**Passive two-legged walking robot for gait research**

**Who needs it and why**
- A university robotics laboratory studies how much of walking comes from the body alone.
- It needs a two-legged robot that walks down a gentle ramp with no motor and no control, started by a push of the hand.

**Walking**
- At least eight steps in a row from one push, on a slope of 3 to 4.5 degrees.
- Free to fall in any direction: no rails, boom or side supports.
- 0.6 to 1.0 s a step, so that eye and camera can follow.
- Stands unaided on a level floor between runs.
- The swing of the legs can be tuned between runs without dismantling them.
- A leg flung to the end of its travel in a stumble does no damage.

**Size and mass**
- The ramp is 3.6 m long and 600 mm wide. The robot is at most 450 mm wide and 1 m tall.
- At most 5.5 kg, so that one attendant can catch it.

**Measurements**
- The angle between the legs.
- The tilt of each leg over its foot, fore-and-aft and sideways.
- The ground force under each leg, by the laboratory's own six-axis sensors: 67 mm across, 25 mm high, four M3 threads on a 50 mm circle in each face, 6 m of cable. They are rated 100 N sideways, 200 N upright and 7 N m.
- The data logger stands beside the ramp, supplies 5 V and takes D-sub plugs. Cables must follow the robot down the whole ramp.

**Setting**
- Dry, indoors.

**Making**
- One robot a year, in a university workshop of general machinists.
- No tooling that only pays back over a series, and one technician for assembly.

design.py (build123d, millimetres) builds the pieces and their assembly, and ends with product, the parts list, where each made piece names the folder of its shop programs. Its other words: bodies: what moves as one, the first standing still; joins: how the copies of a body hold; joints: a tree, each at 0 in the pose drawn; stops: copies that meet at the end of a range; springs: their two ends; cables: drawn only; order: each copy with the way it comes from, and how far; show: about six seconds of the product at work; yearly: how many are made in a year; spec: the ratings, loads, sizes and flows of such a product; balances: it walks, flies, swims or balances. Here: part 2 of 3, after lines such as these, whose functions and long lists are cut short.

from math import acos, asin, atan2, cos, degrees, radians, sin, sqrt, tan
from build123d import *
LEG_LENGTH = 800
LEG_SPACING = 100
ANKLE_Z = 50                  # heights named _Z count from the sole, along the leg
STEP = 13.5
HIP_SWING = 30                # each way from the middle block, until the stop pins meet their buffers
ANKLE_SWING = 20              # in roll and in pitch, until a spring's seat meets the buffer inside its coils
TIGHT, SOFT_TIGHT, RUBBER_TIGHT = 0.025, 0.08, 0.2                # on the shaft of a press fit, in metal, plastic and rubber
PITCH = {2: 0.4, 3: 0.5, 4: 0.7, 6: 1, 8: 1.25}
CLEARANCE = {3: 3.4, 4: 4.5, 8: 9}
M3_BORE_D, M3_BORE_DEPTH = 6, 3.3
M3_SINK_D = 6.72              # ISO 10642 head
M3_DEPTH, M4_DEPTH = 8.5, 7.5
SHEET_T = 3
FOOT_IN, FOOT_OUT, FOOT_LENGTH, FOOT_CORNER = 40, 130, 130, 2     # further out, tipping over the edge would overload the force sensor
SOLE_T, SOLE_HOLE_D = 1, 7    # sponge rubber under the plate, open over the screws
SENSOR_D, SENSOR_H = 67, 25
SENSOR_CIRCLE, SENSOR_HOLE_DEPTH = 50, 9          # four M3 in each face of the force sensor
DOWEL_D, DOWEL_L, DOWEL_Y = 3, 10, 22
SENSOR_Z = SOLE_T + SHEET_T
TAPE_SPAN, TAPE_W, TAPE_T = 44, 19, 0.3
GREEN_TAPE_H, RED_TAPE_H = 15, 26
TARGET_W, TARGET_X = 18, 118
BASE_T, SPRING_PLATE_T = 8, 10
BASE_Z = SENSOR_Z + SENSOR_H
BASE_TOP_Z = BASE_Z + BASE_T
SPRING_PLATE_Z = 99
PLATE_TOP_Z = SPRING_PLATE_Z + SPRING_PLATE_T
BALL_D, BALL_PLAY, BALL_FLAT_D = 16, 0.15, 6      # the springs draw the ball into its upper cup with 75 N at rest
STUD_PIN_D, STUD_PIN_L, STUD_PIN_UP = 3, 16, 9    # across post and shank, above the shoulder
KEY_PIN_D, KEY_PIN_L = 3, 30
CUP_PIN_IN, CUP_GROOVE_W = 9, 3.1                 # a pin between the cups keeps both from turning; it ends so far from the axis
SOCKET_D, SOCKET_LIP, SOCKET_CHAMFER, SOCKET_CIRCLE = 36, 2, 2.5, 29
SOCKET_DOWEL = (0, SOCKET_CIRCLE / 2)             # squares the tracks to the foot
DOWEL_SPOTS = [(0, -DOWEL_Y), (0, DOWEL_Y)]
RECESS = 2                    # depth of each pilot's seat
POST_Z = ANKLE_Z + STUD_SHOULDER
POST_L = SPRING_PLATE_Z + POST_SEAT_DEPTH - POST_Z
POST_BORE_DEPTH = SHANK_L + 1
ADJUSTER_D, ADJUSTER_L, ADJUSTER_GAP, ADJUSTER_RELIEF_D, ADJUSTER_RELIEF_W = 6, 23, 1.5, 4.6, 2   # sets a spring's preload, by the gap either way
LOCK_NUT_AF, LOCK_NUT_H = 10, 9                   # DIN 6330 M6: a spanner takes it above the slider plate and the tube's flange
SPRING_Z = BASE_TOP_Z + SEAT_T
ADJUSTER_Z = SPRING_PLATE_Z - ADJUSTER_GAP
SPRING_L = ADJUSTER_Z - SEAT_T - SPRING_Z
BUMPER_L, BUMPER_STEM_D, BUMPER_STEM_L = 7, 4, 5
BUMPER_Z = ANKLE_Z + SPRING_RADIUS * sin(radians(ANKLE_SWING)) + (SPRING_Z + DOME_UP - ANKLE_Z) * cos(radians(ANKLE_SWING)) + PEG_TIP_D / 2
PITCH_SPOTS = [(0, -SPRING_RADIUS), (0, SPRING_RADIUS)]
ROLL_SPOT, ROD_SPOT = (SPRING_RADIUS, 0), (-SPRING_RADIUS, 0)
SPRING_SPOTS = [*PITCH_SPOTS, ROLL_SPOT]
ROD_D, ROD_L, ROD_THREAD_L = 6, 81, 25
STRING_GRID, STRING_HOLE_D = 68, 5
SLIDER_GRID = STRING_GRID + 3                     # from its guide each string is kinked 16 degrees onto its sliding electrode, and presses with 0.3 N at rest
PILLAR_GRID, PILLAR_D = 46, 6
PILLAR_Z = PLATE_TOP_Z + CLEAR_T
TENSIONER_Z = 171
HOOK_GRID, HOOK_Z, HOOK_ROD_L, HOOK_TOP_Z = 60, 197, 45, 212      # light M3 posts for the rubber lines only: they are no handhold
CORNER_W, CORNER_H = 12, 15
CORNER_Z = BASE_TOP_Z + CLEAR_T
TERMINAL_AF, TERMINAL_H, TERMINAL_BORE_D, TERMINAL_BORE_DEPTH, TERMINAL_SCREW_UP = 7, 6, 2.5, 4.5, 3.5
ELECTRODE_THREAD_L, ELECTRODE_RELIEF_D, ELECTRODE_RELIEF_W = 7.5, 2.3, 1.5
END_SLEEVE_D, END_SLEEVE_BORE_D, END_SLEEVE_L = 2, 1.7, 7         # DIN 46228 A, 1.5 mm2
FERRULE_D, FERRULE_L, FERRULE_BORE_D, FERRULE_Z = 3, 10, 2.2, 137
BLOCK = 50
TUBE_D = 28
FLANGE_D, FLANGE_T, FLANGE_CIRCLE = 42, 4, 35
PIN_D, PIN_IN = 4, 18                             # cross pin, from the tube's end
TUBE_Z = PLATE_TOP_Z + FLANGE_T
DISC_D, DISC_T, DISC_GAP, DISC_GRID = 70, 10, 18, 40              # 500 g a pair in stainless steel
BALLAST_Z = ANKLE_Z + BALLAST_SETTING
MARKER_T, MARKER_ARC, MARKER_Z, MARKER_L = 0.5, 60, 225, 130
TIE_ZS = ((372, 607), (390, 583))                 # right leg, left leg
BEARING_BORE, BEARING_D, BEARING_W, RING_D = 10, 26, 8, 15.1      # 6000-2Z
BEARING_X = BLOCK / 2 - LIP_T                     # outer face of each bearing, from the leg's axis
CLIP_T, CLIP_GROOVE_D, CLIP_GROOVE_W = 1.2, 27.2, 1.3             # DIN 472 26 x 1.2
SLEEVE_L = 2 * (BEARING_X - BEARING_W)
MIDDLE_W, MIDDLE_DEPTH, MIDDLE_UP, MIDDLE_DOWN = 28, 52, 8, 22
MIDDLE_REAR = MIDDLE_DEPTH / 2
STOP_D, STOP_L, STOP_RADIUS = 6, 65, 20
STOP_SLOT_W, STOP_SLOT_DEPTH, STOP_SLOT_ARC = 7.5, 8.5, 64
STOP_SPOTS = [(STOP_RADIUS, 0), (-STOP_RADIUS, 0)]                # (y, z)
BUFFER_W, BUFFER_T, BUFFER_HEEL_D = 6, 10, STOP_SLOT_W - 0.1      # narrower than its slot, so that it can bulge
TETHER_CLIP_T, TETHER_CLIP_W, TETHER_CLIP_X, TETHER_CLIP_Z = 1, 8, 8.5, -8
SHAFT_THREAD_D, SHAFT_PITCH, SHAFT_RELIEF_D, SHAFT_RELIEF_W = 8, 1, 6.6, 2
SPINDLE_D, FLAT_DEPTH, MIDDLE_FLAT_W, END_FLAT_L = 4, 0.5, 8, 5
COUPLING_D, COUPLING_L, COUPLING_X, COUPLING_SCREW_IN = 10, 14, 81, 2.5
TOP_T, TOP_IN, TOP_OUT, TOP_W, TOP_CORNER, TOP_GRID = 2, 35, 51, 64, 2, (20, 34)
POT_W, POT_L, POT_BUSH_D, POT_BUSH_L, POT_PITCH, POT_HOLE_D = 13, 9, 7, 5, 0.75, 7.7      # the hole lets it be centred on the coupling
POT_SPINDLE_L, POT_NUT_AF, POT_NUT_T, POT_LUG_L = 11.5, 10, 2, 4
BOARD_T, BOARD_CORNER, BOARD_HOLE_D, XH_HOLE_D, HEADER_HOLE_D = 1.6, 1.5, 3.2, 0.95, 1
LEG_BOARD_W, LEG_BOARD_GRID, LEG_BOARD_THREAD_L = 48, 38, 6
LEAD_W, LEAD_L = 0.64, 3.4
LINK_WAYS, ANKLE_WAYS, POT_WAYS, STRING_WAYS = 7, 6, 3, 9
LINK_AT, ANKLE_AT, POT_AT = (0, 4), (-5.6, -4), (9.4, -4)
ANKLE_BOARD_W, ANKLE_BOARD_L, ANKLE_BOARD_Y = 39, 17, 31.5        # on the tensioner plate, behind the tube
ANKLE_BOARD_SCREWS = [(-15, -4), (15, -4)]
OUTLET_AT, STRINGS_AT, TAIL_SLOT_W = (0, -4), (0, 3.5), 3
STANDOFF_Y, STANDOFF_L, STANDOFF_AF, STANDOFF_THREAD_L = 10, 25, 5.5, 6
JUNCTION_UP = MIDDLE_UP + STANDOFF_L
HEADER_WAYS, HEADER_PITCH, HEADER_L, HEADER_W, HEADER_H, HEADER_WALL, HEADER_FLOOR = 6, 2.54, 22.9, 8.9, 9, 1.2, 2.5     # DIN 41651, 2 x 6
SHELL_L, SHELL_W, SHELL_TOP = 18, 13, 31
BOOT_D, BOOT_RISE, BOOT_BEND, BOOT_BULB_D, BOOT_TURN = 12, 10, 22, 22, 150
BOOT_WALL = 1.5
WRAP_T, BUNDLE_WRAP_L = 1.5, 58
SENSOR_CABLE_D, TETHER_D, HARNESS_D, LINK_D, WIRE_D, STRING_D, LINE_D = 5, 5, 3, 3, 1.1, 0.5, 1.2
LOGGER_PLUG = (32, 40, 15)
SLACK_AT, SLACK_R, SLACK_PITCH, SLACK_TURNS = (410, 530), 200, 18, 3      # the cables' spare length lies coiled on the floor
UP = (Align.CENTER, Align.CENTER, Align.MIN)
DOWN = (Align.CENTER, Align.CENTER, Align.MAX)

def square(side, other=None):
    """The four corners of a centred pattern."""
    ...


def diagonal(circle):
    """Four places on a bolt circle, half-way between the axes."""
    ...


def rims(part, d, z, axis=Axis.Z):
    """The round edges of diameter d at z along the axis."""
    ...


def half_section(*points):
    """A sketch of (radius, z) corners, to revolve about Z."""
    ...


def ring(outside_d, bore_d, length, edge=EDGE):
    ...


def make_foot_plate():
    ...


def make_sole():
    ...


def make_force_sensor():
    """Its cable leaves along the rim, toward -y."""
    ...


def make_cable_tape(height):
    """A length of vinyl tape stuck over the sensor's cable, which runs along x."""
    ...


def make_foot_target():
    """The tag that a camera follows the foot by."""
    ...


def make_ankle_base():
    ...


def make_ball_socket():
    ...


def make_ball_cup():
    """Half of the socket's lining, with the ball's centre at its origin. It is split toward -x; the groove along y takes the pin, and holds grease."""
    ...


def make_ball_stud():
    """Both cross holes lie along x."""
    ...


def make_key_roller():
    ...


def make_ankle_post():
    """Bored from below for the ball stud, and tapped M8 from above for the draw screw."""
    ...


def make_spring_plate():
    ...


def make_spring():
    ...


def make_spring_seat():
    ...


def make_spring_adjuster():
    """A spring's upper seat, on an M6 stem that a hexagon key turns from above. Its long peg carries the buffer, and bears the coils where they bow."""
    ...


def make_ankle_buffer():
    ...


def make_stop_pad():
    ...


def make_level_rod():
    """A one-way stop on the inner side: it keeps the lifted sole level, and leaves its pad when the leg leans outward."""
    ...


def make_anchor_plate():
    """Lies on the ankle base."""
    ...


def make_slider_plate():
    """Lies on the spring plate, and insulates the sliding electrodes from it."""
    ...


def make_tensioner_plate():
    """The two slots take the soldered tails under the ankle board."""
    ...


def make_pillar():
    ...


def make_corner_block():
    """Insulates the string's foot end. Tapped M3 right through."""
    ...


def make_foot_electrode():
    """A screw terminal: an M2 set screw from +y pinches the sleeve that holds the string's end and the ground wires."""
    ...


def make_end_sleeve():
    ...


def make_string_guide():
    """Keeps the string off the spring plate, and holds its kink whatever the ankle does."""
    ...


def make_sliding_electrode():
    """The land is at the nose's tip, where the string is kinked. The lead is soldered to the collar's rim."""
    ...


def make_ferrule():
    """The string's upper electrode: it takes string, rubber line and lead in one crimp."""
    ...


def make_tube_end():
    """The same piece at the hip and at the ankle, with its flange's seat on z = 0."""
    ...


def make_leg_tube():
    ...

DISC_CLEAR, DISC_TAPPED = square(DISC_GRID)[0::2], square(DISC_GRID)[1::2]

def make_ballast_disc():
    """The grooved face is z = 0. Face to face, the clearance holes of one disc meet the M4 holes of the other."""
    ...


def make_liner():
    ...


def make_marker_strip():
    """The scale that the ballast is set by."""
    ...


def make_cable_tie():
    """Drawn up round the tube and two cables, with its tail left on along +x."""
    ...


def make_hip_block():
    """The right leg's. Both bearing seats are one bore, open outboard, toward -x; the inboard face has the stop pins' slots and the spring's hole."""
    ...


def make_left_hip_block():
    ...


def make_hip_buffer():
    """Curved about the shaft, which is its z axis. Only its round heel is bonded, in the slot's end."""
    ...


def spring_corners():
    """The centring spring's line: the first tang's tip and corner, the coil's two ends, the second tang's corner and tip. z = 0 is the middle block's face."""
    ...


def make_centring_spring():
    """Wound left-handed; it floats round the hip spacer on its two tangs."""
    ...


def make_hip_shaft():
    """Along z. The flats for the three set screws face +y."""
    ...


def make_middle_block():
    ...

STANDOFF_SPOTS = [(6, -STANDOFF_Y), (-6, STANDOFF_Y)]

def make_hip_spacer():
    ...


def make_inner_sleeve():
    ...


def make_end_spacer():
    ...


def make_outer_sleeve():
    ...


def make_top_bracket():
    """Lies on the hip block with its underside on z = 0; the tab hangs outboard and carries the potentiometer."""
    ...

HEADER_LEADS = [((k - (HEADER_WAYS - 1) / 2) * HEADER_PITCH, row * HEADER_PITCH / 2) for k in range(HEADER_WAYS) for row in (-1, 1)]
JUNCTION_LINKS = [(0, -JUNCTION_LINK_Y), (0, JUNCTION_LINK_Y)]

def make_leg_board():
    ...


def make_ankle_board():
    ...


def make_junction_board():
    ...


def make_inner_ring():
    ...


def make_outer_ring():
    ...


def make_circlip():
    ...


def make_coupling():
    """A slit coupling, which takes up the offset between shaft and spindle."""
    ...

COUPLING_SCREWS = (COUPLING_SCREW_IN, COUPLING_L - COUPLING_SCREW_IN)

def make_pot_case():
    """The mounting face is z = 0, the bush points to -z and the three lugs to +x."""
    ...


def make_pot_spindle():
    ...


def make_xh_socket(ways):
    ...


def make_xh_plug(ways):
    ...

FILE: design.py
def make_tether_socket():
    with BuildPart() as socket:
        Box(HEADER_L, HEADER_W, HEADER_H, align=UP)
        with Locations((0, 0, HEADER_FLOOR)):
            Box(HEADER_L - 2 * HEADER_WALL, HEADER_W - 2 * HEADER_WALL, HEADER_H, align=UP, mode=Mode.SUBTRACT)
        with Locations((0, (HEADER_WALL - HEADER_W) / 2, HEADER_FLOOR)):
            Box(4.5, HEADER_WALL, HEADER_H, align=UP, mode=Mode.SUBTRACT)
        with Locations(*HEADER_LEADS):
            Box(LEAD_W, LEAD_W, LEAD_L, align=DOWN)
    return socket.part


def make_tether_plug():
    with BuildPart() as plug:
        with BuildSketch(Plane.XY.offset(SHELL_TOP)):
            RectangleRounded(SHELL_L, SHELL_W, 2)
        extrude(amount=HEADER_H + 6 - SHELL_TOP)
        with Locations((0, 0, HEADER_FLOOR)):
            Box(HEADER_L - 2 * HEADER_WALL, HEADER_W - 2 * HEADER_WALL + TIGHT, HEADER_H + 4, align=UP)
        with Locations((0, (HEADER_WALL - HEADER_W) / 2, HEADER_FLOOR)):
            Box(3.8, HEADER_WALL, HEADER_H, align=UP)
    return plug.part


def boot_station(angle):
    return Pos(0, BOOT_BEND, BOOT_RISE) * Rot(-angle, 0, 0) * Pos(Y=-BOOT_BEND)


def make_tether_boot():
    """The red strain relief that turns the tether to the rear: a hollow moulding, which grips the cable at its nozzle."""
    places = [Pos(), *map(boot_station, range(0, BOOT_TURN + 1, 30))]
    outside = [BOOT_D, BOOT_D + 2, BOOT_BULB_D - 3, BOOT_BULB_D, BOOT_BULB_D - 3, BOOT_D + 1, BOOT_D - 1]
    inside = [d - 2 * BOOT_WALL for d in outside[:-1]] + [TETHER_D]
    with BuildPart() as boot:
        for sizes, mode in ((outside, Mode.ADD), (inside, Mode.SUBTRACT)):
            for place, d in zip(places, sizes):
                with BuildSketch(place):
                    Circle(d / 2)
            loft(mode=mode)
    return boot.part


def make_tether_clip():
    """A P-clip that lies on y = 0, round a cable along z."""
    radius = TETHER_D / 2 + TETHER_CLIP_T
    with BuildPart() as clip:
        with BuildSketch():
            Rectangle(TETHER_CLIP_X + TETHER_CLIP_W / 2, 2 * TETHER_CLIP_T, align=Align.MIN)
            with Locations((0, radius)):
                Circle(radius)
                Circle(TETHER_D / 2, mode=Mode.SUBTRACT)
        extrude(amount=TETHER_CLIP_W / 2, both=True)
        with Locations(Pos(X=TETHER_CLIP_X) * Rot(90, 0, 0)):
            Hole(CLEARANCE[3] / 2)
    return clip.part


def make_standoff():
    with BuildPart() as standoff:
        with BuildSketch():
            RegularPolygon(STANDOFF_AF / 2, 6, major_radius=False)
        extrude(amount=STANDOFF_L)
        Cylinder(1.5, STANDOFF_THREAD_L, align=DOWN)
        with Locations((0, 0, STANDOFF_L)):
            Hole(1.5, M3_DEPTH)
    return standoff.part


def make_logger_plug():
    """A hooded D-sub plug, with its cable toward -x."""
    wide, long, high = LOGGER_PLUG
    with BuildPart() as plug:
        with BuildSketch():
            Polygon((0, -7), (long / 2, -wide / 2), (long, -wide / 2), (long, wide / 2), (long / 2, wide / 2), (0, 7), align=None)
        extrude(amount=high)
        fillet(plug.edges().filter_by(Axis.Z), 2)
        with BuildSketch(Plane.YZ.offset(long)):
            with Locations((0, high / 2)):
                Trapezoid(18, 8.5, 80)
        extrude(amount=6)
    return plug.part


def make_cable_wrap():
    return ring(SENSOR_CABLE_D + 2 * WRAP_T, SENSOR_CABLE_D, TAPE_W, edge=0)


def make_bundle_wrap():
    """Holds the three trailing cables side by side."""
    with BuildPart() as wrap:
        with BuildSketch():
            SlotOverall(3 * TETHER_D + 2 * WRAP_T, TETHER_D + 2 * WRAP_T)
            SlotOverall(3 * TETHER_D, TETHER_D, mode=Mode.SUBTRACT)
        extrude(amount=BUNDLE_WRAP_L)
    return wrap.part


# ---------------------------------------------------------------- Standard parts
def key_socket(across_flats, top):
    with BuildSketch(Plane.XY.offset(top)) as hexagon:
        RegularPolygon(across_flats / 2, 6, major_radius=False)
    return hexagon.sketch


def make_cap_screw(d, length):
    head_d, key = {3: (5.5, 2.5), 4: (7, 3), 8: (13, 6)}[d]
    with BuildPart() as screw:
        Cylinder(head_d / 2, d, align=UP)
        Cylinder(d / 2, length, align=DOWN)
        chamfer(rims(screw, head_d, d) + rims(screw, d, -length), d / 10)
        extrude(key_socket(key, d), amount=-0.55 * d, mode=Mode.SUBTRACT)
    return screw.part


def make_button_screw(d, length):
    head_d, key = 1.9 * d, {3: 2, 4: 2.5}[d]
    with BuildPart() as screw:
        with BuildSketch(Plane.XZ):
            with BuildLine():
                RadiusArc((head_d / 2, d / 12), (0.42 * d, 0.55 * d), -d)
                Polyline((0.42 * d, 0.55 * d), (0, 0.55 * d), (0, -length), (0.4 * d, -length), (d / 2, d / 10 - length), (d / 2, 0), (head_d / 2, 0), (head_d / 2, d / 12))
            make_face()
        revolve(axis=Axis.Z)
        extrude(key_socket(key, 0.55 * d), amount=-0.35 * d, mode=Mode.SUBTRACT)
    return screw.part


def make_threaded_rod(d, length):
    with BuildPart() as rod:
        Cylinder(d / 2, length, align=DOWN)
        chamfer(rod.edges().filter_by(GeomType.CIRCLE), 0.12 * d)
    return rod.part


def make_sunk_screw(length):
    with BuildPart() as screw:
        revolve(half_section((0, -length), (1.2, -length), (1.5, 0.3 - length), (1.5, 1.5 - M3_SINK_D / 2), (M3_SINK_D / 2, 0), (0, 0)), Axis.Z)
        extrude(key_socket(2, 0), amount=-1.3, mode=Mode.SUBTRACT)
    return screw.part


def make_set_screw(d, length):
    with BuildPart() as screw:
        Cylinder(d / 2, length, align=DOWN)
        chamfer(rims(screw, d, -length), 0.12 * d)
        extrude(key_socket(d / 2, 0), amount=-0.58 * d, mode=Mode.SUBTRACT)
    return screw.part


def make_nut(d, across_flats, height):
    with BuildPart() as nut:
        extrude(key_socket(across_flats, 0), amount=height)
        revolve(half_section((d / 2, 0), (across_flats / 2, 0), (0.6 * across_flats, 0.058 * across_flats), (0.6 * across_flats, height - 0.058 * across_flats),
                             (across_flats / 2, height), (d / 2, height)), Axis.Z, mode=Mode.INTERSECT)
    return nut.part


NUT_T, KNURLED_HUB, KNURLED_H = 2.4, 5, 7.5                       # ISO 4032 and DIN 466, M3


def make_knurled_nut():
    with BuildPart() as nut:
        revolve(half_section((1.5, 0), (3, 0), (3, KNURLED_HUB), (6, KNURLED_HUB), (6, KNURLED_H), (1.5, KNURLED_H)), Axis.Z)
    return nut.part


def make_parallel_pin(d, length):
    with BuildPart() as pin:
        Cylinder(d / 2, length)
        chamfer(pin.edges().filter_by(GeomType.CIRCLE), d / 10)
    return pin.part


def make_spring_pin(d, length):
    with BuildPart() as pin:
        Cylinder(d / 2, length, align=UP)
        chamfer(pin.edges().filter_by(GeomType.CIRCLE), d / 10)
        Hole(0.3 * d)
        with Locations((d / 2, 0, 0)):
            Box(d, 0.3, length, align=UP, mode=Mode.SUBTRACT)
    return pin.part


# ---------------------------------------------------------------- Places
SIDES, OUTWARD = ("right", "left"), (-1, 1)
HIP = Pos(Z=LEG_LENGTH * cos(radians(STEP)) + FOOT_LENGTH / 2 * sin(radians(STEP)))
BLOCKS = [HIP * Pos(X=out * LEG_SPACING / 2) * Rot(out * STEP, 0, 0) for out in OUTWARD]
LEGS = [block * Pos(Z=-LEG_LENGTH) for block in BLOCKS]           # from the sole, with +y to the rear
TURNS = [Rot(0, 0, 180), Rot(0, 0, 0)]
FEET = [leg * turn for leg, turn in zip(LEGS, TURNS)]             # the same with +x outboard
TOPS = [block * turn for block, turn in zip(BLOCKS, TURNS)]
FLIP, ALONG_X = Rot(180, 0, 0), Rot(0, 90, 0)
SHAFT = HIP * Rot(-90, 0, 0)                                      # its flats face down
ENDS = [SHAFT * Rot(0, out * 90, 0) for out in OUTWARD]           # z runs out along the shaft, +y is the flats' side
AXLES = [HIP * Pos(X=out * LEG_SPACING / 2) * Rot(0, -out * 90, 0) for out in OUTWARD]     # z runs inboard
COILS = [end * Pos(Z=MIDDLE_W / 2) * Rot(0, 0, 90) for end in ENDS]
HIP_BUFFERS = [block * Pos(X=-out * (BLOCK / 2 - STOP_SLOT_DEPTH + BUFFER_T / 2)) * Plane.YZ.location * turn * Pos(Z=-BUFFER_T / 2)
               for block, out in zip(BLOCKS, OUTWARD) for turn in (Pos(), FLIP, Rot(0, 180, 0), Rot(0, 0, 180))]     # behind the shaft above and below, then before it
BEARING_SEATS = (-BEARING_X, BEARING_X - BEARING_W)
POTS = [top * Pos(X=TOP_OUT) * ALONG_X for top in TOPS]
BOARDS = [block * Pos(Y=-BLOCK / 2) * Rot(90, 0, 0) for block in BLOCKS]
JUNCTION = HIP * Pos(Z=JUNCTION_UP)
HEADER = JUNCTION * Pos(Z=BOARD_T)
BOOT = HEADER * Pos(Z=SHELL_TOP)
LINK_SOCKETS = [*(board * Pos(*LINK_AT, BOARD_T) for board in BOARDS), *(HEADER * Pos(*at) for at in JUNCTION_LINKS)]
ANKLE_BOARDS = [leg * Pos(0, ANKLE_BOARD_Y, TENSIONER_Z + SHEET_T) for leg in LEGS]
ANKLE_SOCKETS = [*(board * Pos(*ANKLE_AT, BOARD_T) for board in BOARDS), *(board * Pos(*OUTLET_AT, BOARD_T) for board in ANKLE_BOARDS)]
STRING_SOCKETS = [board * Pos(*STRINGS_AT, BOARD_T) for board in ANKLE_BOARDS]
TERMINALS = [Pos(x, y, CORNER_Z + CORNER_H) * Rot(0, 0, 180 if y < 0 else 0) for x, y in square(STRING_GRID)]     # their screws face front and rear
END_SLEEVE = Pos(0, (END_SLEEVE_D - TERMINAL_BORE_D) / 2, TERMINAL_H - TERMINAL_BORE_DEPTH)
TETHER_CLIP = HIP * Pos(0, MIDDLE_REAR, TETHER_CLIP_Z)
POT_SOCKETS = [board * Pos(*POT_AT, BOARD_T) for board in BOARDS]
TUBE_ENDS = [Pos(Z=PLATE_TOP_Z), Pos(Z=LEG_LENGTH - BLOCK / 2) * FLIP]
DISCS = [Pos(Z=BALLAST_Z) * Rot(0, 0, angle) * Rot(90, 90, 0) * Pos(Z=DISC_GAP / 2) for angle in (0, 180)]      # outboard, inboard
SENSORS = [foot * Pos(Z=SENSOR_Z) * Rot(0, 0, angle) for foot, angle in zip(FEET, (90, 0))]
GREEN_TAPE = FEET[1] * Pos(50, -41, SENSOR_Z) * Rot(0, 0, 25)
RED_TAPE = FEET[1] * Pos(70, -20, SENSOR_Z) * Rot(0, 0, 45)
RED_WRAP = FEET[0] * Pos(48, -28, 21) * Rot(0, 0, 35) * Rot(0, 65, 0)
WRAP = Pos(30, 256, 468) * Rot(0, 0, 25) * Rot(0, -9, 0) * Rot(-163, 0, 0)
NOZZLE = BOOT * boot_station(BOOT_TURN)
TETHER_WRAP = NOZZLE * Pos(Z=1)
SLACK = Pos(*SLACK_AT) * Rot(0, 0, 120)                           # the cables enter the coil on its +x side, and run clockwise
LOGGER_PLUGS = [SLACK * Rot(0, 0, 90) * Pos(65, y) for y in (34, 0, -34)]
SPARE_PINS = [BOOT * Pos(x, y, z) * Rot(angle, 0, 0) for x, y, z, angle in ((-3, -41, 11, 55), (2, -25, 21, 35))]      # two unused cores of the tether


def spread(frames, spots, z, turn=Pos()):
    """A place at each spot of each frame."""
    return [frame * Pos(x, y, z) * turn for frame in frames for x, y in spots]


if __name__ == "__main__":
    cap_10, cap_12, cap_m4, cap_m8 = make_cap_screw(3, 10), make_cap_screw(3, 12), make_cap_screw(4, 45), make_cap_screw(8, 20)
    button = {length: make_button_screw(3, length) for length in (6, 8, 10, 16, 20)}
    button_m4, sunk, grub_m2, nut_m3, knurled = make_button_screw(4, 8), make_sunk_screw(10), make_set_screw(2, 3), make_nut(3, 5.5, NUT_T), make_knurled_nut()
    dowel, cross_pin, inner_ring, outer_ring = make_spring_pin(DOWEL_D, DOWEL_L), make_spring_pin(PIN_D, TUBE_D), make_inner_ring(), make_outer_ring()
    seat, spring, cup, pillar, corner = make_spring_seat(), make_spring(), make_ball_cup(), make_pillar(), make_corner_block()
    foot_electrode, sliding_electrode, ferrule = make_foot_electrode(), make_sliding_electrode(), make_ferrule()
    tube_end, disc, liner, tie = make_tube_end(), make_ballast_disc(), make_liner(), make_cable_tie()
    adjuster, roller, guide, end_sleeve = make_spring_adjuster(), make_key_roller(), make_string_guide(), make_end_sleeve()
    hip_buffer, ankle_buffer, centring_spring, lock_nut = make_hip_buffer(), make_ankle_buffer(), make_centring_spring(), make_nut(ADJUSTER_D, LOCK_NUT_AF, LOCK_NUT_H)
    assembly = Compound(children=[
        SHAFT * ALONG_X * make_hip_shaft(),  # Hip shaft-1
        HIP * make_middle_block(),  # Middle block-1
        SHAFT * Pos(Y=BEARING_BORE / 2 - FLAT_DEPTH + 6) * Rot(-90, 0, 0) * make_set_screw(4, 6),  # Middle set screw-1
        *[HIP * Pos(0, *spot) * ALONG_X * make_parallel_pin(STOP_D, STOP_L) for spot in STOP_SPOTS],  # Stop pin
        TETHER_CLIP * make_tether_clip(),  # Tether clip-1
        TETHER_CLIP * Pos(TETHER_CLIP_X, 2 * TETHER_CLIP_T) * Rot(-90, 0, 0) * button[8],  # Clip screw-1
        *[end * Pos(Z=MIDDLE_W / 2) * make_hip_spacer() for end in ENDS],  # Hip spacer
        *[place * centring_spring for place in COILS],  # Centring spring
        BLOCKS[0] * make_hip_block(),  # Hip block-1
        BLOCKS[1] * make_left_hip_block(),  # Left hip block-1
        *[place * hip_buffer for place in HIP_BUFFERS],  # Hip buffer
        *[axle * Pos(Z=z) * inner_ring for axle in AXLES for z in BEARING_SEATS],  # Bearing inner ring
        *[axle * Pos(Z=z) * outer_ring for axle in AXLES for z in BEARING_SEATS],  # Bearing outer ring
        *[axle * Pos(Z=-SLEEVE_L / 2) * make_inner_sleeve() for axle in AXLES],  # Inner sleeve
        *[axle * Pos(Z=-SLEEVE_L / 2) * make_outer_sleeve() for axle in AXLES],  # Outer sleeve
        *[axle * Pos(Z=-BEARING_X - CLIP_T) * make_circlip() for axle in AXLES],  # Circlip
        *[end * Pos(Z=LEG_SPACING / 2 + BEARING_X) * make_end_spacer() for end in ENDS],  # End spacer
        *[end * Pos(Z=(LEG_SPACING + BLOCK) / 2) * make_nut(SHAFT_THREAD_D, 13, 4) for end in ENDS],  # Shaft nut
        *[end * Pos(Z=COUPLING_X) * make_coupling() for end in ENDS],  # Coupling
        *[end * Pos(0, SPINDLE_D / 2 - FLAT_DEPTH + 3, COUPLING_X + z) * Rot(-90, 0, 0) * grub_m2 for end in ENDS for z in COUPLING_SCREWS],  # Coupling set screw
        *[top * Pos(Z=BLOCK / 2) * make_top_bracket() for top in TOPS],  # Top bracket
        *[place * button_m4 for place in spread(TOPS, square(*TOP_GRID), BLOCK / 2 + TOP_T)],  # Bracket screw
        *[pot * make_pot_case() for pot in POTS],  # Pot case
        *[end * Pos(Z=LEG_SPACING / 2 + TOP_OUT) * make_pot_spindle() for end in ENDS],  # Pot spindle
        *[pot * Pos(Z=-TOP_T - POT_NUT_T) * make_nut(POT_BUSH_D, POT_NUT_AF, POT_NUT_T) for pot in POTS],  # Pot nut
        *[board * make_leg_board() for board in BOARDS],  # Leg board
        *[place * button[6] for place in spread(BOARDS, square(LEG_BOARD_GRID), BOARD_T)],  # Board screw
        *[place * make_standoff() for place in spread([JUNCTION], STANDOFF_SPOTS, -STANDOFF_L)],  # Standoff
        JUNCTION * make_junction_board(),  # Junction board-1
        *[place * button[8] for place in spread([JUNCTION], STANDOFF_SPOTS, BOARD_T)],  # Junction screw
        HEADER * make_tether_socket(),  # Tether socket-1
        HEADER * make_tether_plug(),  # Tether plug-1
        BOOT * make_tether_boot(),  # Tether boot-1
        *[place * make_xh_socket(LINK_WAYS) for place in LINK_SOCKETS],  # Link socket
        *[place * make_xh_plug(LINK_WAYS) for place in LINK_SOCKETS],  # Link plug
        *[place * make_xh_socket(ANKLE_WAYS) for place in ANKLE_SOCKETS],  # Ankle socket
        *[place * make_xh_plug(ANKLE_WAYS) for place in ANKLE_SOCKETS],  # Ankle plug
        *[board * make_ankle_board() for board in ANKLE_BOARDS],  # Ankle board
        *[place * button[8] for place in spread(ANKLE_BOARDS, ANKLE_BOARD_SCREWS, BOARD_T)],  # Ankle board screw
        *[place * nut_m3 for place in spread(ANKLE_BOARDS, ANKLE_BOARD_SCREWS, -SHEET_T - NUT_T)],  # Ankle board nut
        *[place * make_xh_socket(STRING_WAYS) for place in STRING_SOCKETS],  # String socket
        *[place * make_xh_plug(STRING_WAYS) for place in STRING_SOCKETS],  # String plug
        *[place * make_xh_socket(POT_WAYS) for place in POT_SOCKETS],  # Pot socket
        *[place * make_xh_plug(POT_WAYS) for place in POT_SOCKETS],  # Pot plug
        *[leg * Pos(Z=TUBE_Z) * make_leg_tube() for leg in LEGS],  # Leg tube
        *[leg * end * tube_end for leg in LEGS for end in TUBE_ENDS],  # Tube end
        *[place * cap_10 for place in spread([leg * end for leg in LEGS for end in TUBE_ENDS], diagonal(FLANGE_CIRCLE), FLANGE_T)],  # Flange screw
        *[leg * end * Pos(0, TUBE_D / 2, FLANGE_T + PIN_IN) * Rot(90, 0, 0) * cross_pin for leg in LEGS for end in TUBE_ENDS],  # Cross pin
        *[foot * place * disc for foot in FEET for place in DISCS],  # Ballast disc
        *[foot * Pos(Z=BALLAST_Z) * Rot(0, 0, angle) * liner for foot in FEET for angle in (0, 180)],  # Liner
        *[place * cap_m4 for place in spread([foot * DISCS[0] for foot in FEET], DISC_CLEAR, DISC_T)],  # Ballast screw
        LEGS[0] * Pos(Z=MARKER_Z) * Rot(0, 0, -90) * make_marker_strip(),  # Marker strip-1
        *[foot * Pos(Z=z) * tie for foot, heights in zip(FEET, TIE_ZS) for z in heights],  # Cable tie
        *[foot * Pos(Z=SPRING_PLATE_Z) * make_spring_plate() for foot in FEET],  # Spring plate
        *[foot * Pos(Z=PLATE_TOP_Z - RECESS) * cap_m8 for foot in FEET],  # Draw screw
        *[foot * Pos(Z=POST_Z) * make_ankle_post() for foot in FEET],  # Ankle post
        *[foot * Pos(Z=ANKLE_Z) * make_ball_stud() for foot in FEET],  # Ball stud
        *[foot * Pos(-STUD_PIN_L / 2, 0, POST_Z + STUD_PIN_UP) * ALONG_X * make_spring_pin(STUD_PIN_D, STUD_PIN_L) for foot in FEET],  # Stud pin
        *[foot * Pos(Z=ANKLE_Z) * ALONG_X * make_parallel_pin(KEY_PIN_D, KEY_PIN_L) for foot in FEET],  # Key pin
        *[foot * Pos(Z=ANKLE_Z) * Rot(0, angle, 0) * Pos(Z=BALL_D / 2) * roller for foot in FEET for angle in (90, -90)],  # Key roller
        *[foot * Pos(Z=ANKLE_Z) * turn * cup for foot in FEET for turn in (Pos(), Rot(0, 180, 0))],  # Ball cup
        *[foot * Pos(0, -CUP_PIN_IN, ANKLE_Z) * Rot(90, 0, 0) * dowel for foot in FEET],  # Cup pin
        *[foot * Pos(Z=BASE_TOP_Z) * make_ball_socket() for foot in FEET],  # Ball socket
        *[place * cap_12 for place in spread(FEET, diagonal(SOCKET_CIRCLE), BASE_Z + M3_BORE_DEPTH, FLIP)],  # Socket screw
        *[place * dowel for place in spread(FEET, [SOCKET_DOWEL], BASE_TOP_Z - DOWEL_L / 2)],  # Socket dowel
        *[place * spring for place in spread(FEET, PITCH_SPOTS, SPRING_Z)],  # Pitch spring
        *[place * spring for place in spread(FEET, [ROLL_SPOT], SPRING_Z)],  # Roll spring
        *[place * seat for place in spread(FEET, SPRING_SPOTS, BASE_TOP_Z)],  # Spring seat
        *[place * adjuster for place in spread(FEET, SPRING_SPOTS, ADJUSTER_Z, FLIP)],  # Spring adjuster
        *[place * ankle_buffer for place in spread(FEET, SPRING_SPOTS, BUMPER_Z + BUMPER_L, FLIP)],  # Ankle buffer
        *[place * lock_nut for place in spread(FEET, SPRING_SPOTS, PLATE_TOP_Z)],  # Adjuster nut
        *[place * make_level_rod() for place in spread(FEET, [ROD_SPOT], SPRING_Z)],  # Level rod
        *[place * lock_nut for place in spread(FEET, [ROD_SPOT], PLATE_TOP_Z)],  # Rod nut
        *[place * make_stop_pad() for place in spread(FEET, [ROD_SPOT], BASE_TOP_Z)],  # Stop pad
        *[foot * Pos(Z=BASE_Z) * make_ankle_base() for foot in FEET],  # Ankle base
        *[place * cap_12 for place in spread(FEET, diagonal(SENSOR_CIRCLE), BASE_TOP_Z - M3_BORE_DEPTH)],  # Base screw
        *[place * dowel for place in spread(FEET, DOWEL_SPOTS, BASE_Z - DOWEL_L / 2)],  # Dowel
        *[place * make_force_sensor() for place in SENSORS],  # Force sensor
        *[foot * Pos(Z=SOLE_T) * make_foot_plate() for foot in FEET],  # Foot plate
        *[place * sunk for place in spread(FEET, diagonal(SENSOR_CIRCLE), SOLE_T, FLIP)],  # Foot screw
        *[foot * make_sole() for foot in FEET],  # Sole
        *[foot * Pos(TARGET_X, 0, SENSOR_Z) * make_foot_target() for foot in FEET],  # Foot target
        RED_TAPE * make_cable_tape(RED_TAPE_H),  # Red tape-1
        *[place * make_cable_wrap() for place in (RED_WRAP, TETHER_WRAP)],  # Cable wrap
        GREEN_TAPE * make_cable_tape(GREEN_TAPE_H),  # Green tape-1
        *[foot * Pos(Z=BASE_TOP_Z) * make_anchor_plate() for foot in FEET],  # Anchor plate

        *[foot * Pos(Z=PLATE_TOP_Z) * make_slider_plate() for foot in FEET],  # Slider plate
        *[place * corner for place in spread(LEGS, square(STRING_GRID), CORNER_Z)],  # Corner block
        *[place * button[16] for place in spread(LEGS, square(STRING_GRID), BASE_Z, FLIP)],  # Corner screw
        *[leg * place * foot_electrode for leg in LEGS for place in TERMINALS],  # Foot electrode
        *[leg * place * END_SLEEVE * end_sleeve for leg in LEGS for place in TERMINALS],  # End sleeve
        *[leg * place * Pos(0, END_SLEEVE_D - TERMINAL_BORE_D / 2 + 3, TERMINAL_SCREW_UP) * Rot(-90, 0, 0) * grub_m2 for leg in LEGS for place in TERMINALS],  # Terminal screw
        *[place * guide for place in spread(LEGS, square(STRING_GRID), SPRING_PLATE_Z)],  # String guide
        *[place * sliding_electrode for place in spread(LEGS, square(SLIDER_GRID), PILLAR_Z)],  # Sliding electrode
        *[place * ferrule for place in spread(LEGS, square(SLIDER_GRID), FERRULE_Z) + SPARE_PINS],  # Ferrule
        *[place * pillar for place in spread(LEGS, square(PILLAR_GRID), PILLAR_Z)],  # Pillar
        *[place * button[20] for place in spread(LEGS, square(PILLAR_GRID), SPRING_PLATE_Z, FLIP)],  # Pillar screw
        *[leg * Pos(Z=TENSIONER_Z) * make_tensioner_plate() for leg in LEGS],  # Tensioner plate
        *[place * button[10] for place in spread(LEGS, square(PILLAR_GRID), TENSIONER_Z + SHEET_T)],  # Tensioner screw
        *[place * make_threaded_rod(3, HOOK_ROD_L) for place in spread(LEGS, square(HOOK_GRID), HOOK_TOP_Z)],  # Tension post
        *[place * nut_m3 for place in spread(LEGS, square(HOOK_GRID), TENSIONER_Z - NUT_T)],  # Lower post nut
        *[place * nut_m3 for place in spread(LEGS, square(HOOK_GRID), TENSIONER_Z + SHEET_T)],  # Upper post nut
        *[place * nut_m3 for place in spread(LEGS, square(HOOK_GRID), HOOK_Z - NUT_T)],  # Jam nut
        *[place * knurled for place in spread(LEGS, square(HOOK_GRID), HOOK_Z)],  # Tension nut
        WRAP * make_bundle_wrap(),  # Bundle wrap-1
        *[place * make_logger_plug() for place in LOGGER_PLUGS],  # Logger plug
    ])


# ---------------------------------------------------------------- The product
ABOVE, BELOW, FRONT, REAR, PLUS_X, MINUS_X = (0, 0, 1), (0, 0, -1), (0, -1, 0), (0, 1, 0), (1, 0, 0), (-1, 0, 0)


def at(frame, x=0, y=0, z=0):
    return list((frame * Pos(x, y, z)).position)


def way(frame, x, y, z):
    return list((Vector(at(frame, x, y, z)) - frame.position).normalized())


def copies(name, count, first=1):
    return [f"{name}-{k}" for k in range(first, first + count)]


def own(name, side, count=1, skip=0):
    """The copies of one side, where each side has so many and so many others come before."""
    return copies(name, count, skip + side * count + 1)


def made(name, material, finish, **more):
    return {name: {"folder": name.lower().replace(" ", "_"), "material": material, "finish": finish, **more}}


def thread(male, d, start, end, pitch=None):
    return {"male": male, "d": d, "pitch": pitch or PITCH[d], "from": list(start), "to": list(end)}


def threads_along_z(male, d, start, end, spots=((0, 0),), pitch=None):
    return [thread(male, d, (x, y, start), (x, y, end), pitch) for x, y in spots]


ALUMINIUM, STAINLESS, BRASS, ACETAL = "aluminium 6061-T6", "stainless steel 303", "brass C360", "acetal (POM)"
TEMPERED = "alloy steel 42CrMo4"                  # bought quenched and tempered, with a yield of 900 MPa
HARD_RUBBER = "rubber"                            # polyurethane of 90 Shore A
WIPER_METAL = "nickel silver"
POT = "rotary potentiometer 10 kohm 0.1 W, conductive plastic, 4 mm spindle, M7 x 0.75 bush"
TETHER_PLUG = "cable plug 2 x 6, 2.54 mm, 1 A, with shell and moulded boot"

pieces = {
    **made("Hip shaft", TEMPERED, "steel"),
    **made("Middle block", STAINLESS, "stainless steel"),
    **made("Hip spacer", ALUMINIUM, "aluminium"),
    **made("Hip block", ALUMINIUM, "aluminium"),
    **made("Left hip block", ALUMINIUM, "aluminium"),
    **made("Hip buffer", HARD_RUBBER, "black rubber"),
    **made("Centring spring", "spring steel", "steel"),
    **made("Inner sleeve", ALUMINIUM, "aluminium"),
    **made("Outer sleeve", ALUMINIUM, "aluminium"),
    **made("End spacer", ALUMINIUM, "aluminium"),
    **made("Top bracket", "aluminium 5052-H32", "aluminium"),
    **made("Leg board", "FR4", "#b07a68 plastic"),
    **made("Junction board", "FR4", "#b07a68 plastic"),
    **made("Ankle board", "FR4", "#b07a68 plastic"),
    **made("Leg tube", ALUMINIUM, "aluminium"),
    **made("Tube end", ALUMINIUM, "aluminium"),
    **made("Ballast disc", STAINLESS, "stainless steel"),
    **made("Liner", "rubber", "black rubber"),
    **made("Marker strip", "PET", "#e0304a plastic", flexible=True),
    **made("Spring plate", ALUMINIUM, "aluminium"),
    **made("Ankle post", ALUMINIUM, "aluminium", threads=threads_along_z(False, 8, POST_BORE_DEPTH, POST_L)),
    **made("Ball stud", TEMPERED, "nickel"),
    **made("Key roller", "phosphor bronze", "bronze"),
    **made("Ball cup", ACETAL, "white plastic"),
    **made("Ball socket", ALUMINIUM, "aluminium"),
    **made("Pitch spring", "spring steel", "blackened steel"),
    **made("Roll spring", "spring steel", "blackened steel"),
    **made("Spring seat", ALUMINIUM, "aluminium"),
    **made("Spring adjuster", TEMPERED, "zinc steel", threads=threads_along_z(True, ADJUSTER_D, -ADJUSTER_L, -ADJUSTER_RELIEF_W)),
    **made("Ankle buffer", HARD_RUBBER, "black rubber"),
    **made("Level rod", STAINLESS, "stainless steel", threads=threads_along_z(True, ROD_D, ROD_L - ROD_THREAD_L, ROD_L)),
    **made("Stop pad", "phosphor bronze", "bronze"),
    **made("Ankle base", ALUMINIUM, "aluminium"),
    **made("Foot plate", ALUMINIUM, "#2c3038 paint"),
    **made("Sole", "foam", "black foam"),
    **made("Anchor plate", "acrylic", "clear"),
    **made("Slider plate", "acrylic", "clear"),
    **made("Tensioner plate", "acrylic", "clear"),
    **made("Corner block", ACETAL, "white plastic", threads=threads_along_z(False, 3, 0, CORNER_H)),
    **made("Foot electrode", BRASS, "tin", threads=threads_along_z(True, 3, -ELECTRODE_THREAD_L, -ELECTRODE_RELIEF_W)
           + [thread(False, 2, (0, TERMINAL_AF / 2, TERMINAL_SCREW_UP), (0, TERMINAL_BORE_D / 2, TERMINAL_SCREW_UP))]),
    **made("Sliding electrode", WIPER_METAL, WIPER_METAL),
    **made("String guide", ACETAL, "white plastic"),
    **made("Pillar", ALUMINIUM, "aluminium"),
    "Ferrule": {"bought": "crimp sleeve 3 x 10, tinned copper", "material": "copper", "finish": "tin"},
    "End sleeve": {"bought": "wire-end sleeve DIN 46228 A 1.5 x 7, tinned copper", "material": "copper", "finish": "tin"},
    "Bearing inner ring": {"bought": "BEARING 6000"},
    "Bearing outer ring": {"bought": "BEARING 6000"},
    "Circlip": {"bought": "circlip DIN 472 26 x 1.2", "material": "spring steel", "finish": "blackened steel", "flexible": True},
    "Coupling": {"bought": "flexible slit coupling 10 x 14, bores 4 and 4", "material": ALUMINIUM, "finish": "aluminium", "grams": 2.5,
                 "threads": [thread(False, 2, (0, COUPLING_D / 2, z), (0, SPINDLE_D / 2, z)) for z in COUPLING_SCREWS]},
    "Pot case": {"bought": POT, "finish": "black plastic", "grams": 5, "threads": threads_along_z(True, POT_BUSH_D, 0, -POT_BUSH_L, pitch=POT_PITCH)},
    "Pot spindle": {"bought": POT, "finish": "stainless steel", "grams": 2},
    "Pot nut": {"bought": "panel nut M7 x 0.75", "material": BRASS, "finish": "nickel", "threads": threads_along_z(False, POT_BUSH_D, 0, POT_NUT_T, pitch=POT_PITCH)},
    "Force sensor": {"bought": "six-axis force sensor 67 x 25, 100 N, 200 N, 7 N m, with 6 m of cable", "material": ALUMINIUM, "finish": "#2a62c8 paint", "grams": 175,
                     "threads": threads_along_z(False, 3, 0, SENSOR_HOLE_DEPTH, diagonal(SENSOR_CIRCLE))
                     + threads_along_z(False, 3, SENSOR_H, SENSOR_H - SENSOR_HOLE_DEPTH, diagonal(SENSOR_CIRCLE))},
    "Standoff": {"bought": "hexagon spacer M3 x 25, male and female, black aluminium", "material": ALUMINIUM, "finish": "black paint",
                 "threads": threads_along_z(True, 3, 0, -STANDOFF_THREAD_L) + threads_along_z(False, 3, STANDOFF_L, STANDOFF_L - M3_DEPTH)},
    "Tether socket": {"bought": "box header 2 x 6, 2.54 mm, 1 A", "material": "PBT-GF30", "finish": "black plastic", "grams": 1.5},
    "Tether plug": {"bought": TETHER_PLUG, "material": "PA6", "finish": "white plastic", "grams": 4},
    "Tether boot": {"bought": TETHER_PLUG, "material": "PVC", "finish": "#e8283c plastic"},
    **{f"{name} {half}": {"bought": f"JST XH {kind}, {ways} ways, 3 A", "material": "PA6", "finish": "white plastic"}
       for name, ways in (("Link", LINK_WAYS), ("Ankle", ANKLE_WAYS), ("Pot", POT_WAYS), ("String", STRING_WAYS))
       for half, kind in (("socket", "header"), ("plug", "plug"))},
    "Logger plug": {"bought": "D-sub plug with hood, to the data logger", "material": "ABS", "finish": "light grey plastic", "grams": 12},
    "Tether clip": {"bought": "P-clip 4.8, nylon", "material": "PA6", "finish": "black plastic"},
    "Cable tie": {"bought": "cable tie 4.8 x 200", "material": "PA6", "finish": "black plastic", "flexible": True},
    "Red tape": {"bought": "vinyl tape 19 mm, red", "material": "PVC", "finish": "#e8303c plastic", "flexible": True},
    "Green tape": {"bought": "vinyl tape 19 mm, green", "material": "PVC", "finish": "#48c08c plastic", "flexible": True},
    "Foot target": {"bought": "self-adhesive tracking target 18 x 18, white", "material": "PVC", "finish": "white plastic", "flexible": True},
    "Cable wrap": {"bought": "vinyl tape 19 mm, red, wound round the cable", "material": "PVC", "finish": "#e8303c plastic", "flexible": True},
    "Bundle wrap": {"bought": "vinyl tape 19 mm, green, wound round the cables", "material": "PVC", "finish": "#48c08c plastic", "flexible": True},
    "Cross pin": {"bought": "spring pin ISO 8752 4 x 28", "material": "stainless spring steel 301", "finish": "stainless steel"},
    **{name: {"bought": f"spring pin ISO 8752 3 x {length}", "material": "stainless spring steel 301", "finish": "stainless steel"}
       for name, length in (("Dowel", DOWEL_L), ("Socket dowel", DOWEL_L), ("Cup pin", DOWEL_L), ("Stud pin", STUD_PIN_L))},
    **{name: {"bought": f"hardened parallel pin ISO 8734 {d} m6 x {length}", "material": "bearing steel 100Cr6", "finish": "steel"}
       for name, d, length in (("Key pin", KEY_PIN_D, KEY_PIN_L), ("Stop pin", STOP_D, STOP_L))},
    "Tension nut": {"bought": "high knurled nut DIN 466 M3", "material": BRASS, "finish": "nickel", "threads": threads_along_z(False, 3, 0, KNURLED_H)},
    **{name: {"bought": "high hexagon nut DIN 6330 M6", "material": "steel C45", "finish": "zinc steel", "threads": threads_along_z(False, ADJUSTER_D, 0, LOCK_NUT_H)}
       for name in ("Adjuster nut", "Rod nut")},
    "Ballast screw": {"bought": "ISO4762 M4x45", "finish": "blackened steel"},
    **{name: {"bought": size, "finish": "zinc steel"} for name, size in {
        "Middle set screw": "ISO4026 M4x6", "Coupling set screw": "ISO4026 M2x3", "Shaft nut": "ISO4035 M8x1", "Bracket screw": "ISO7380 M4x8",
        "Board screw": "ISO7380 M3x6", "Junction screw": "ISO7380 M3x8", "Flange screw": "ISO4762 M3x10",
        "Draw screw": "ISO4762 M8x20", "Socket screw": "ISO4762 M3x12", "Base screw": "ISO4762 M3x12",
        "Foot screw": "ISO10642 M3x10", "Corner screw": "ISO7380 M3x16", "Pillar screw": "ISO7380 M3x20",
        "Tensioner screw": "ISO7380 M3x10", "Tension post": "ROD M3x45", "Lower post nut": "ISO4032 M3", "Upper post nut": "ISO4032 M3",
        "Jam nut": "ISO4032 M3", "Terminal screw": "ISO4026 M2x3", "Clip screw": "ISO7380 M3x8",
        "Ankle board screw": "ISO7380 M3x8", "Ankle board nut": "ISO4032 M3"}.items()},
}
pieces["Spring plate"]["threads"] = threads_along_z(False, ROD_D, 0, SPRING_PLATE_T, [ROD_SPOT, *SPRING_SPOTS])

HIP_BLOCKS = ["Hip block-1", "Left hip block-1"]
LEG_COPIES = {"Hip buffer": 4, "Bearing outer ring": 2, "Outer sleeve": 1, "Circlip": 1, "Top bracket": 1, "Bracket screw": 4, "Pot case": 1, "Pot nut": 1,
              "Leg board": 1, "Board screw": 4, "Link socket": 1, "Link plug": 1, "Ankle socket": 1, "Ankle plug": 1, "Pot socket": 1, "Pot plug": 1,
              "Leg tube": 1, "Tube end": 2, "Flange screw": 8, "Cross pin": 2, "Ballast disc": 2, "Liner": 2, "Ballast screw": 2, "Cable tie": 2,
              "Spring plate": 1, "Draw screw": 1, "Ankle post": 1, "Ball stud": 1, "Level rod": 1, "Rod nut": 1, "Slider plate": 1, "Sliding electrode": 4, "Ferrule": 4,
              "Pillar": 4, "Pillar screw": 4, "Tensioner plate": 1, "Tensioner screw": 4, "Tension post": 4, "Lower post nut": 4, "Upper post nut": 4,
              "Jam nut": 4, "Tension nut": 4, "Stud pin": 1, "Key pin": 1, "Spring adjuster": 3, "Adjuster nut": 3, "String guide": 4,
              "Ankle board": 1, "Ankle board screw": 2, "Ankle board nut": 2, "String socket": 1, "String plug": 1, "Ankle buffer": 3}
FOOT_COPIES = {"Ball cup": 2, "Ball socket": 1, "Socket screw": 4, "Pitch spring": 2, "Roll spring": 1, "Spring seat": 3, "Stop pad": 1, "Ankle base": 1,
               "Base screw": 4, "Dowel": 2, "Force sensor": 1, "Foot plate": 1, "Foot screw": 4, "Sole": 1, "Anchor plate": 1,
               "Corner block": 4, "Corner screw": 4, "Foot electrode": 4, "End sleeve": 4, "Terminal screw": 4, "Socket dowel": 1, "Cup pin": 1, "Foot target": 1}

HIP_COPIES = {"Hip shaft": 1, "Middle block": 1, "Middle set screw": 1, "Hip spacer": 2, "Bearing inner ring": 4, "Inner sleeve": 2, "End spacer": 2, "Shaft nut": 2,
              "Coupling": 2, "Coupling set screw": 4, "Pot spindle": 2, "Standoff": 2, "Junction board": 1, "Junction screw": 2, "Tether socket": 1,
              "Tether plug": 1, "Tether boot": 1, "Bundle wrap": 1, "Stop pin": 2, "Tether clip": 1, "Clip screw": 1, "Centring spring": 2}

# Screws and nuts that hold metal to metal are set with medium threadlocker, since every step shakes them; those in plastic are not.
bodies = {"right foot": [], "right key": own("Key roller", 0, 2), "right leg": [], "hip": [c for name, count in HIP_COPIES.items() for c in copies(name, count)],
          "left leg": [], "left key": own("Key roller", 1, 2), "left foot": []}
bodies["hip"] += copies("Link socket", 2, 3) + copies("Link plug", 2, 3) + copies("Ferrule", 2, 9) + ["Cable wrap-2"]
joins, springs = [], []
for s, side in enumerate(SIDES):
    n, leg, foot = s + 1, f"{side} leg", f"{side} foot"
    bodies[leg] = [HIP_BLOCKS[s]] + [c for name, count in LEG_COPIES.items() for c in own(name, s, count)] + [f"Ankle socket-{n + 2}", f"Ankle plug-{n + 2}"]
    bodies[foot] = [c for name, count in FOOT_COPIES.items() for c in own(name, s, count)]
    joins += [[c, f"Ankle base-{n}", "press"] for c in own("Spring seat", s, 3) + own("Stop pad", s) + own("Dowel", s, 2) + own("Socket dowel", s)]
    joins += [[f"Cup pin-{n}", f"Ball socket-{n}", "press"]]
    joins += [[*pair, "press"] for pair in zip(own("Ankle buffer", s, 3), own("Spring adjuster", s, 3))]
    joins += [[c, HIP_BLOCKS[s], "glue"] for c in own("Hip buffer", s, 4)]
    joins += [[c, f"Spring plate-{n}", "press"] for c in own("String guide", s, 4)]
    joins += [[f"Stud pin-{n}", f"{piece}-{n}", "press"] for piece in ("Ball stud", "Ankle post")] + [[f"Key pin-{n}", f"Ball stud-{n}", "glue"]]
    joins += [[pin, c, "press"] for pin, end in zip(own("Cross pin", s, 2), own("Tube end", s, 2)) for c in (end, f"Leg tube-{n}")]
    joins += [[end, f"Leg tube-{n}", "glue"] for end in own("Tube end", s, 2)]                   # retaining compound takes up the plug's play
    joins += [[c, f"Slider plate-{n}", "glue"] for c in own("Sliding electrode", s, 4)]      # their leads are soldered on first
    joins += [[f"{piece}-{n}", f"Foot plate-{n}", "glue"] for piece in ("Sole", "Foot target")]
    joins += [[c, f"Ankle board-{n}", "solder"] for c in (f"Ankle socket-{n + 2}", f"String socket-{n}")]
    joins += [[c, f"Leg tube-{n}", "tie"] for c in own("Cable tie", s, 2)]
    # Run up to 0.2 N m, the two screws hold about 600 N through the liners; the ballast weighs 5 N.
    joins += [[disc, liner, "clamp"] for liner, disc in zip(own("Liner", s, 2), own("Ballast disc", s, 2))]
    joins += [[f"{name} socket-{n}", f"Leg board-{n}", "solder"] for name in ("Link", "Ankle", "Pot")] + [[f"Link socket-{n + 2}", "Junction board-1", "solder"]]
    # Every plug is held by its contacts and a friction catch, and pulls out by hand
    joins += [[f"{name} plug-{k}", f"{name} socket-{k}", "press"] for name, k in (("Link", n), ("Link", n + 2), ("Ankle", n), ("Ankle", n + 2), ("Pot", n), ("String", n))]
    springs += [{"copy": c, "from": [foot, at(FEET[s], *spot, SPRING_Z)], "to": [leg, at(FEET[s], *spot, SPRING_Z + SPRING_L)]}
                for c, spot in zip(own("Pitch spring", s, 2) + own("Roll spring", s), SPRING_SPOTS)]
    springs += [{"copy": f"Centring spring-{n}", "from": ["hip", at(COILS[s], *spring_corners()[0])], "to": [leg, at(COILS[s], *spring_corners()[-1])]}]
bodies["right foot"] += ["Cable wrap-1", *copies("Logger plug", 3)]
bodies["right leg"].append("Marker strip-1")
bodies["left foot"] += ["Red tape-1", "Green tape-1"]
joins += [["Marker strip-1", "Leg tube-1", "glue"], ["Red tape-1", "Foot plate-2", "glue"], ["Green tape-1", "Foot plate-2", "glue"],
          ["Tether socket-1", "Junction board-1", "solder"], ["Tether plug-1", "Tether socket-1", "press"], *([c, "Middle block-1", "glue"] for c in copies("Stop pin", 2))]

# No joint has a motor: the ramp's slope drives the gait, the legs swing as pendulums and the ankles rock on their springs.
# A foot has to be off the floor for its leg or its ankle to run through the whole range.
# Nothing holds a hip between its stops: the leg's own weight is its "load". The centring springs only carry the shaft along, midway between the legs.
# The keyed ball has two axes: it rolls as the rollers run along their tracks, and pitches as its pin turns in the rollers.
# Every range ends where a buffer is first touched, but for the roll's end at 0, where the level rod rests on its pad.
HIP_RANGE, ROLL_RANGE, PITCH_RANGE = [-HIP_SWING - STEP, HIP_SWING - STEP], [-ANKLE_SWING, 0], [-ANKLE_SWING, ANKLE_SWING]


def hinge(name, on, moves, frame, axis, reach, **more):
    return {"name": name, "type": "hinge", "on": on, "moves": moves, "at": at(frame), "axis": way(frame, *axis), "range": reach, "lifted": True, **more}


BALLS = [leg * Pos(Z=ANKLE_Z) for leg in LEGS]
joints = [
    hinge("right ankle roll", "right foot", "right key", BALLS[0], REAR, ROLL_RANGE),
    hinge("right ankle pitch", "right key", "right leg", BALLS[0], PLUS_X, PITCH_RANGE),
    hinge("right hip", "right leg", "hip", BLOCKS[0], PLUS_X, HIP_RANGE, holds_by="load"),
    hinge("left hip", "hip", "left leg", BLOCKS[1], PLUS_X, HIP_RANGE, holds_by="load"),
    hinge("left ankle pitch", "left leg", "left key", BALLS[1], PLUS_X, PITCH_RANGE),
    hinge("left ankle roll", "left key", "left foot", BALLS[1], REAR, ROLL_RANGE)]
stops = []
for s, side in enumerate(SIDES):
    ankle_pairs = [list(pair) for pair in zip(own("Ankle buffer", s, 3), own("Spring seat", s, 3))]
    upper, lower = own("Hip buffer", s, 4)[:2]
    stops += [{"joint": f"{side} ankle pitch", "at": angle, "between": pair} for angle, pair in zip(PITCH_RANGE, ankle_pairs)]
    stops += [{"joint": f"{side} ankle roll", "at": angle, "between": pair} for angle, pair in zip(ROLL_RANGE, (ankle_pairs[2], [f"Level rod-{s + 1}", f"Stop pad-{s + 1}"]))]
    stops += [{"joint": f"{side} hip", "at": angle, "between": ["Stop pin-1", c]} for angle, c in zip(HIP_RANGE, ((lower, upper), (upper, lower))[s])]


def put(names, frame=None, towards=(0, 0, 1), travel=20):
    """One step of the assembly: the copies come from that way of the frame."""
    step = {"put": [names] if isinstance(names, str) else names}
    return step if frame is None else {**step, "from": way(frame, *towards), "travel": travel}


def leg_steps(s):
    """A leg with its foot, built on the bench. The spring plate comes on with its adjusters backed off, and they are set when it is fast.

    Later, a bent key holds an adjuster under the tensioner plate, while an open spanner takes its nut from the side.
    For a new spring or cup, the force sensor's screws are undone through the upper plates, and then the socket's.
    """
    n, leg, foot = s + 1, LEGS[s], FEET[s]
    cups, discs, liners = own("Ball cup", s, 2), own("Ballast disc", s, 2), own("Liner", s, 2)
    rollers, terminal_screws = own("Key roller", s, 2), own("Terminal screw", s, 4)
    return [
        {"group": f"stud {n}", "steps": [put(f"Ball stud-{n}"), put(f"Key pin-{n}", foot, PLUS_X, 35), put(rollers[0], foot, PLUS_X, 10), put(rollers[1], foot, MINUS_X, 10)]},
        {"group": f"ball {n}", "steps": [
            put(f"Ball socket-{n}"), put(cups[0], leg, BELOW, 30), put(f"Cup pin-{n}", foot, FRONT), put(f"@stud {n}", leg, BELOW, 50), put(cups[1], leg, BELOW, 20),
            put(f"Ankle post-{n}", leg, ABOVE, 20), put(f"Stud pin-{n}", foot, PLUS_X)]},
        {"group": f"spring plate {n}", "steps": [
            put(f"Spring plate-{n}"), put(own("String guide", s, 4), leg, BELOW), put(own("Spring adjuster", s, 3), leg, BELOW, 25), put(f"Level rod-{n}", leg, BELOW, 25),
            put(own("Ankle buffer", s, 3), leg, BELOW), put(own("Adjuster nut", s, 3) + own("Rod nut", s), leg), put(f"Slider plate-{n}", leg), put(own("Sliding electrode", s, 4), leg),
            put(own("Pillar", s, 4), leg), put(own("Pillar screw", s, 4), leg, BELOW, 25)]},
        {"group": f"ankle board {n}", "steps": [put(f"Ankle board-{n}"), put([f"Ankle socket-{n + 2}", f"String socket-{n}"], leg)]},
        {"group": f"tensioner {n}", "steps": [
            put(f"Tensioner plate-{n}"), put(f"@ankle board {n}", leg), put(own("Ankle board screw", s, 2), leg), put(own("Ankle board nut", s, 2), leg, BELOW),
            put(own("Tension post", s, 4), leg), put(own("Lower post nut", s, 4), leg, BELOW),
            put(own("Upper post nut", s, 4), leg, ABOVE, 45), put(own("Jam nut", s, 4), leg, ABOVE, 25), put(own("Tension nut", s, 4), leg, ABOVE, 25)]},
        {"group": f"leg {n}", "steps": [
            put(f"Ankle base-{n}"), put(own("Dowel", s, 2), leg, BELOW), put(own("Spring seat", s, 3) + own("Stop pad", s) + own("Socket dowel", s), leg),
            put(f"@ball {n}", leg), put(own("Socket screw", s, 4), leg, BELOW), put(f"Force sensor-{n}", leg, BELOW), put(own("Base screw", s, 4), leg, ABOVE, 80),
            put(f"Anchor plate-{n}", leg, ABOVE, 80), put(own("Corner block", s, 4), leg), put(own("Corner screw", s, 4), leg, BELOW, 45), put(own("Foot electrode", s, 4), leg),
            put(own("End sleeve", s, 4), leg), put(terminal_screws[:2], leg, FRONT), put(terminal_screws[2:], leg, REAR),
            put(f"Foot plate-{n}", leg, BELOW), put(own("Foot screw", s, 4), leg, BELOW), put(f"Sole-{n}", leg, BELOW), put(f"Foot target-{n}", leg),
            put(own("Pitch spring", s, 2) + own("Roll spring", s), leg, ABOVE, 70), put(f"@spring plate {n}", leg, ABOVE, 70), put(f"Draw screw-{n}", leg, ABOVE, 100),
            put(own("Tube end", s, 2)[0], leg, ABOVE, 80), put(own("Flange screw", s, 8)[:4], leg, ABOVE, 80),
            put(f"@tensioner {n}", leg), put(own("Tensioner screw", s, 4), leg, ABOVE, 50),
            put(f"Leg tube-{n}", leg, ABOVE, 110), put(own("Cross pin", s, 2)[0], leg, FRONT, 70), put(own("Ferrule", s, 4), leg), put(f"String plug-{n}", leg),
            *([put("Marker strip-1", leg, FRONT)] if s == 0 else []),
            put(liners[0], foot, PLUS_X), put(liners[1], foot, MINUS_X), put(discs[0], foot, PLUS_X, 30), put(discs[1], foot, MINUS_X, 30),
            put(own("Ballast screw", s, 2), foot, PLUS_X, 55)]}]


def hip_steps(s):
    """A hip block with its bearings, bracket and board, onto its end of the shaft."""
    n, block, end = s + 1, BLOCKS[s], ENDS[s]
    inner, outer = own("Bearing inner ring", s, 2), own("Bearing outer ring", s, 2)
    return [
        {"group": f"block {n}", "steps": [
            put(HIP_BLOCKS[s]), put([inner[1], outer[1]], end, ABOVE, 55), put(f"Outer sleeve-{n}", end, ABOVE, 45), put(f"Inner sleeve-{n}", end, ABOVE, 45),
            put([inner[0], outer[0]], end), put(f"Circlip-{n}", end, ABOVE, 10), put(own("Hip buffer", s, 4), end, BELOW),
            put(own("Tube end", s, 2)[1], block, BELOW), put(own("Flange screw", s, 8)[4:], block, BELOW, 50)]},
        {"group": f"bracket {n}", "steps": [
            put(f"Top bracket-{n}"), put([f"Pot case-{n}", f"Pot spindle-{n}"], end), put(f"Pot nut-{n}", end, BELOW, 15)]},
        {"group": f"board {n}", "steps": [put(f"Leg board-{n}"), put([f"{name} socket-{n}" for name in ("Link", "Ankle", "Pot")], BOARDS[s])]},
        put(f"Hip spacer-{n}", end, ABOVE, 80), put(f"Centring spring-{n}", end, ABOVE, 80), put(f"@block {n}", end, ABOVE, 70),
        put(f"End spacer-{n}", end), put(f"Shaft nut-{n}", end), put(f"Coupling-{n}", end),
        put(f"@bracket {n}", end, ABOVE, 70), put(own("Bracket screw", s, 4), block), put(own("Coupling set screw", s, 2), HIP, BELOW, 40),
        put(f"@board {n}", BOARDS[s]), put(own("Board screw", s, 4), BOARDS[s])]


def joining_steps(s):
    n, leg = s + 1, LEGS[s]
    return [put(f"@leg {n}", leg, BELOW, 40), put(own("Cross pin", s, 2)[1], leg, FRONT, 50),
            put([f"{name} plug-{n}" for name in ("Link", "Ankle", "Pot")], BOARDS[s]), put(f"Ankle plug-{n + 2}", leg, ABOVE, 10), put(f"Link plug-{n + 2}", HIP),
            {"put": own("Cable tie", s, 2), "in_place": "tied"}]


order = [
    {"group": "middle", "steps": [put("Middle block-1"), put(copies("Stop pin", 2), HIP, PLUS_X, 50)]},
    put("Hip shaft-1"), put("@middle", HIP, PLUS_X, 120), put("Middle set screw-1", HIP, BELOW), *hip_steps(0), *hip_steps(1),
    {"group": "junction", "steps": [put("Junction board-1"), put(["Tether socket-1", *copies("Link socket", 2, 3)], HIP)]},
    put(copies("Standoff", 2), HIP, ABOVE, 40), put("@junction", HIP), put(copies("Junction screw", 2), HIP),
    *leg_steps(0), *leg_steps(1), *joining_steps(0), *joining_steps(1), put("Green tape-1", LEGS[1], FRONT, 60), put("Red tape-1", LEGS[1], ABOVE, 10),
    put(["Tether plug-1", "Tether boot-1"], HIP), put("Tether clip-1", HIP, REAR), put("Clip screw-1", HIP, REAR), put(copies("Ferrule", 2, 9), HIP, FRONT),
    {"put": [*copies("Cable wrap", 2), "Bundle wrap-1"], "in_place": "wound"}, put(copies("Logger plug", 3), HIP)]
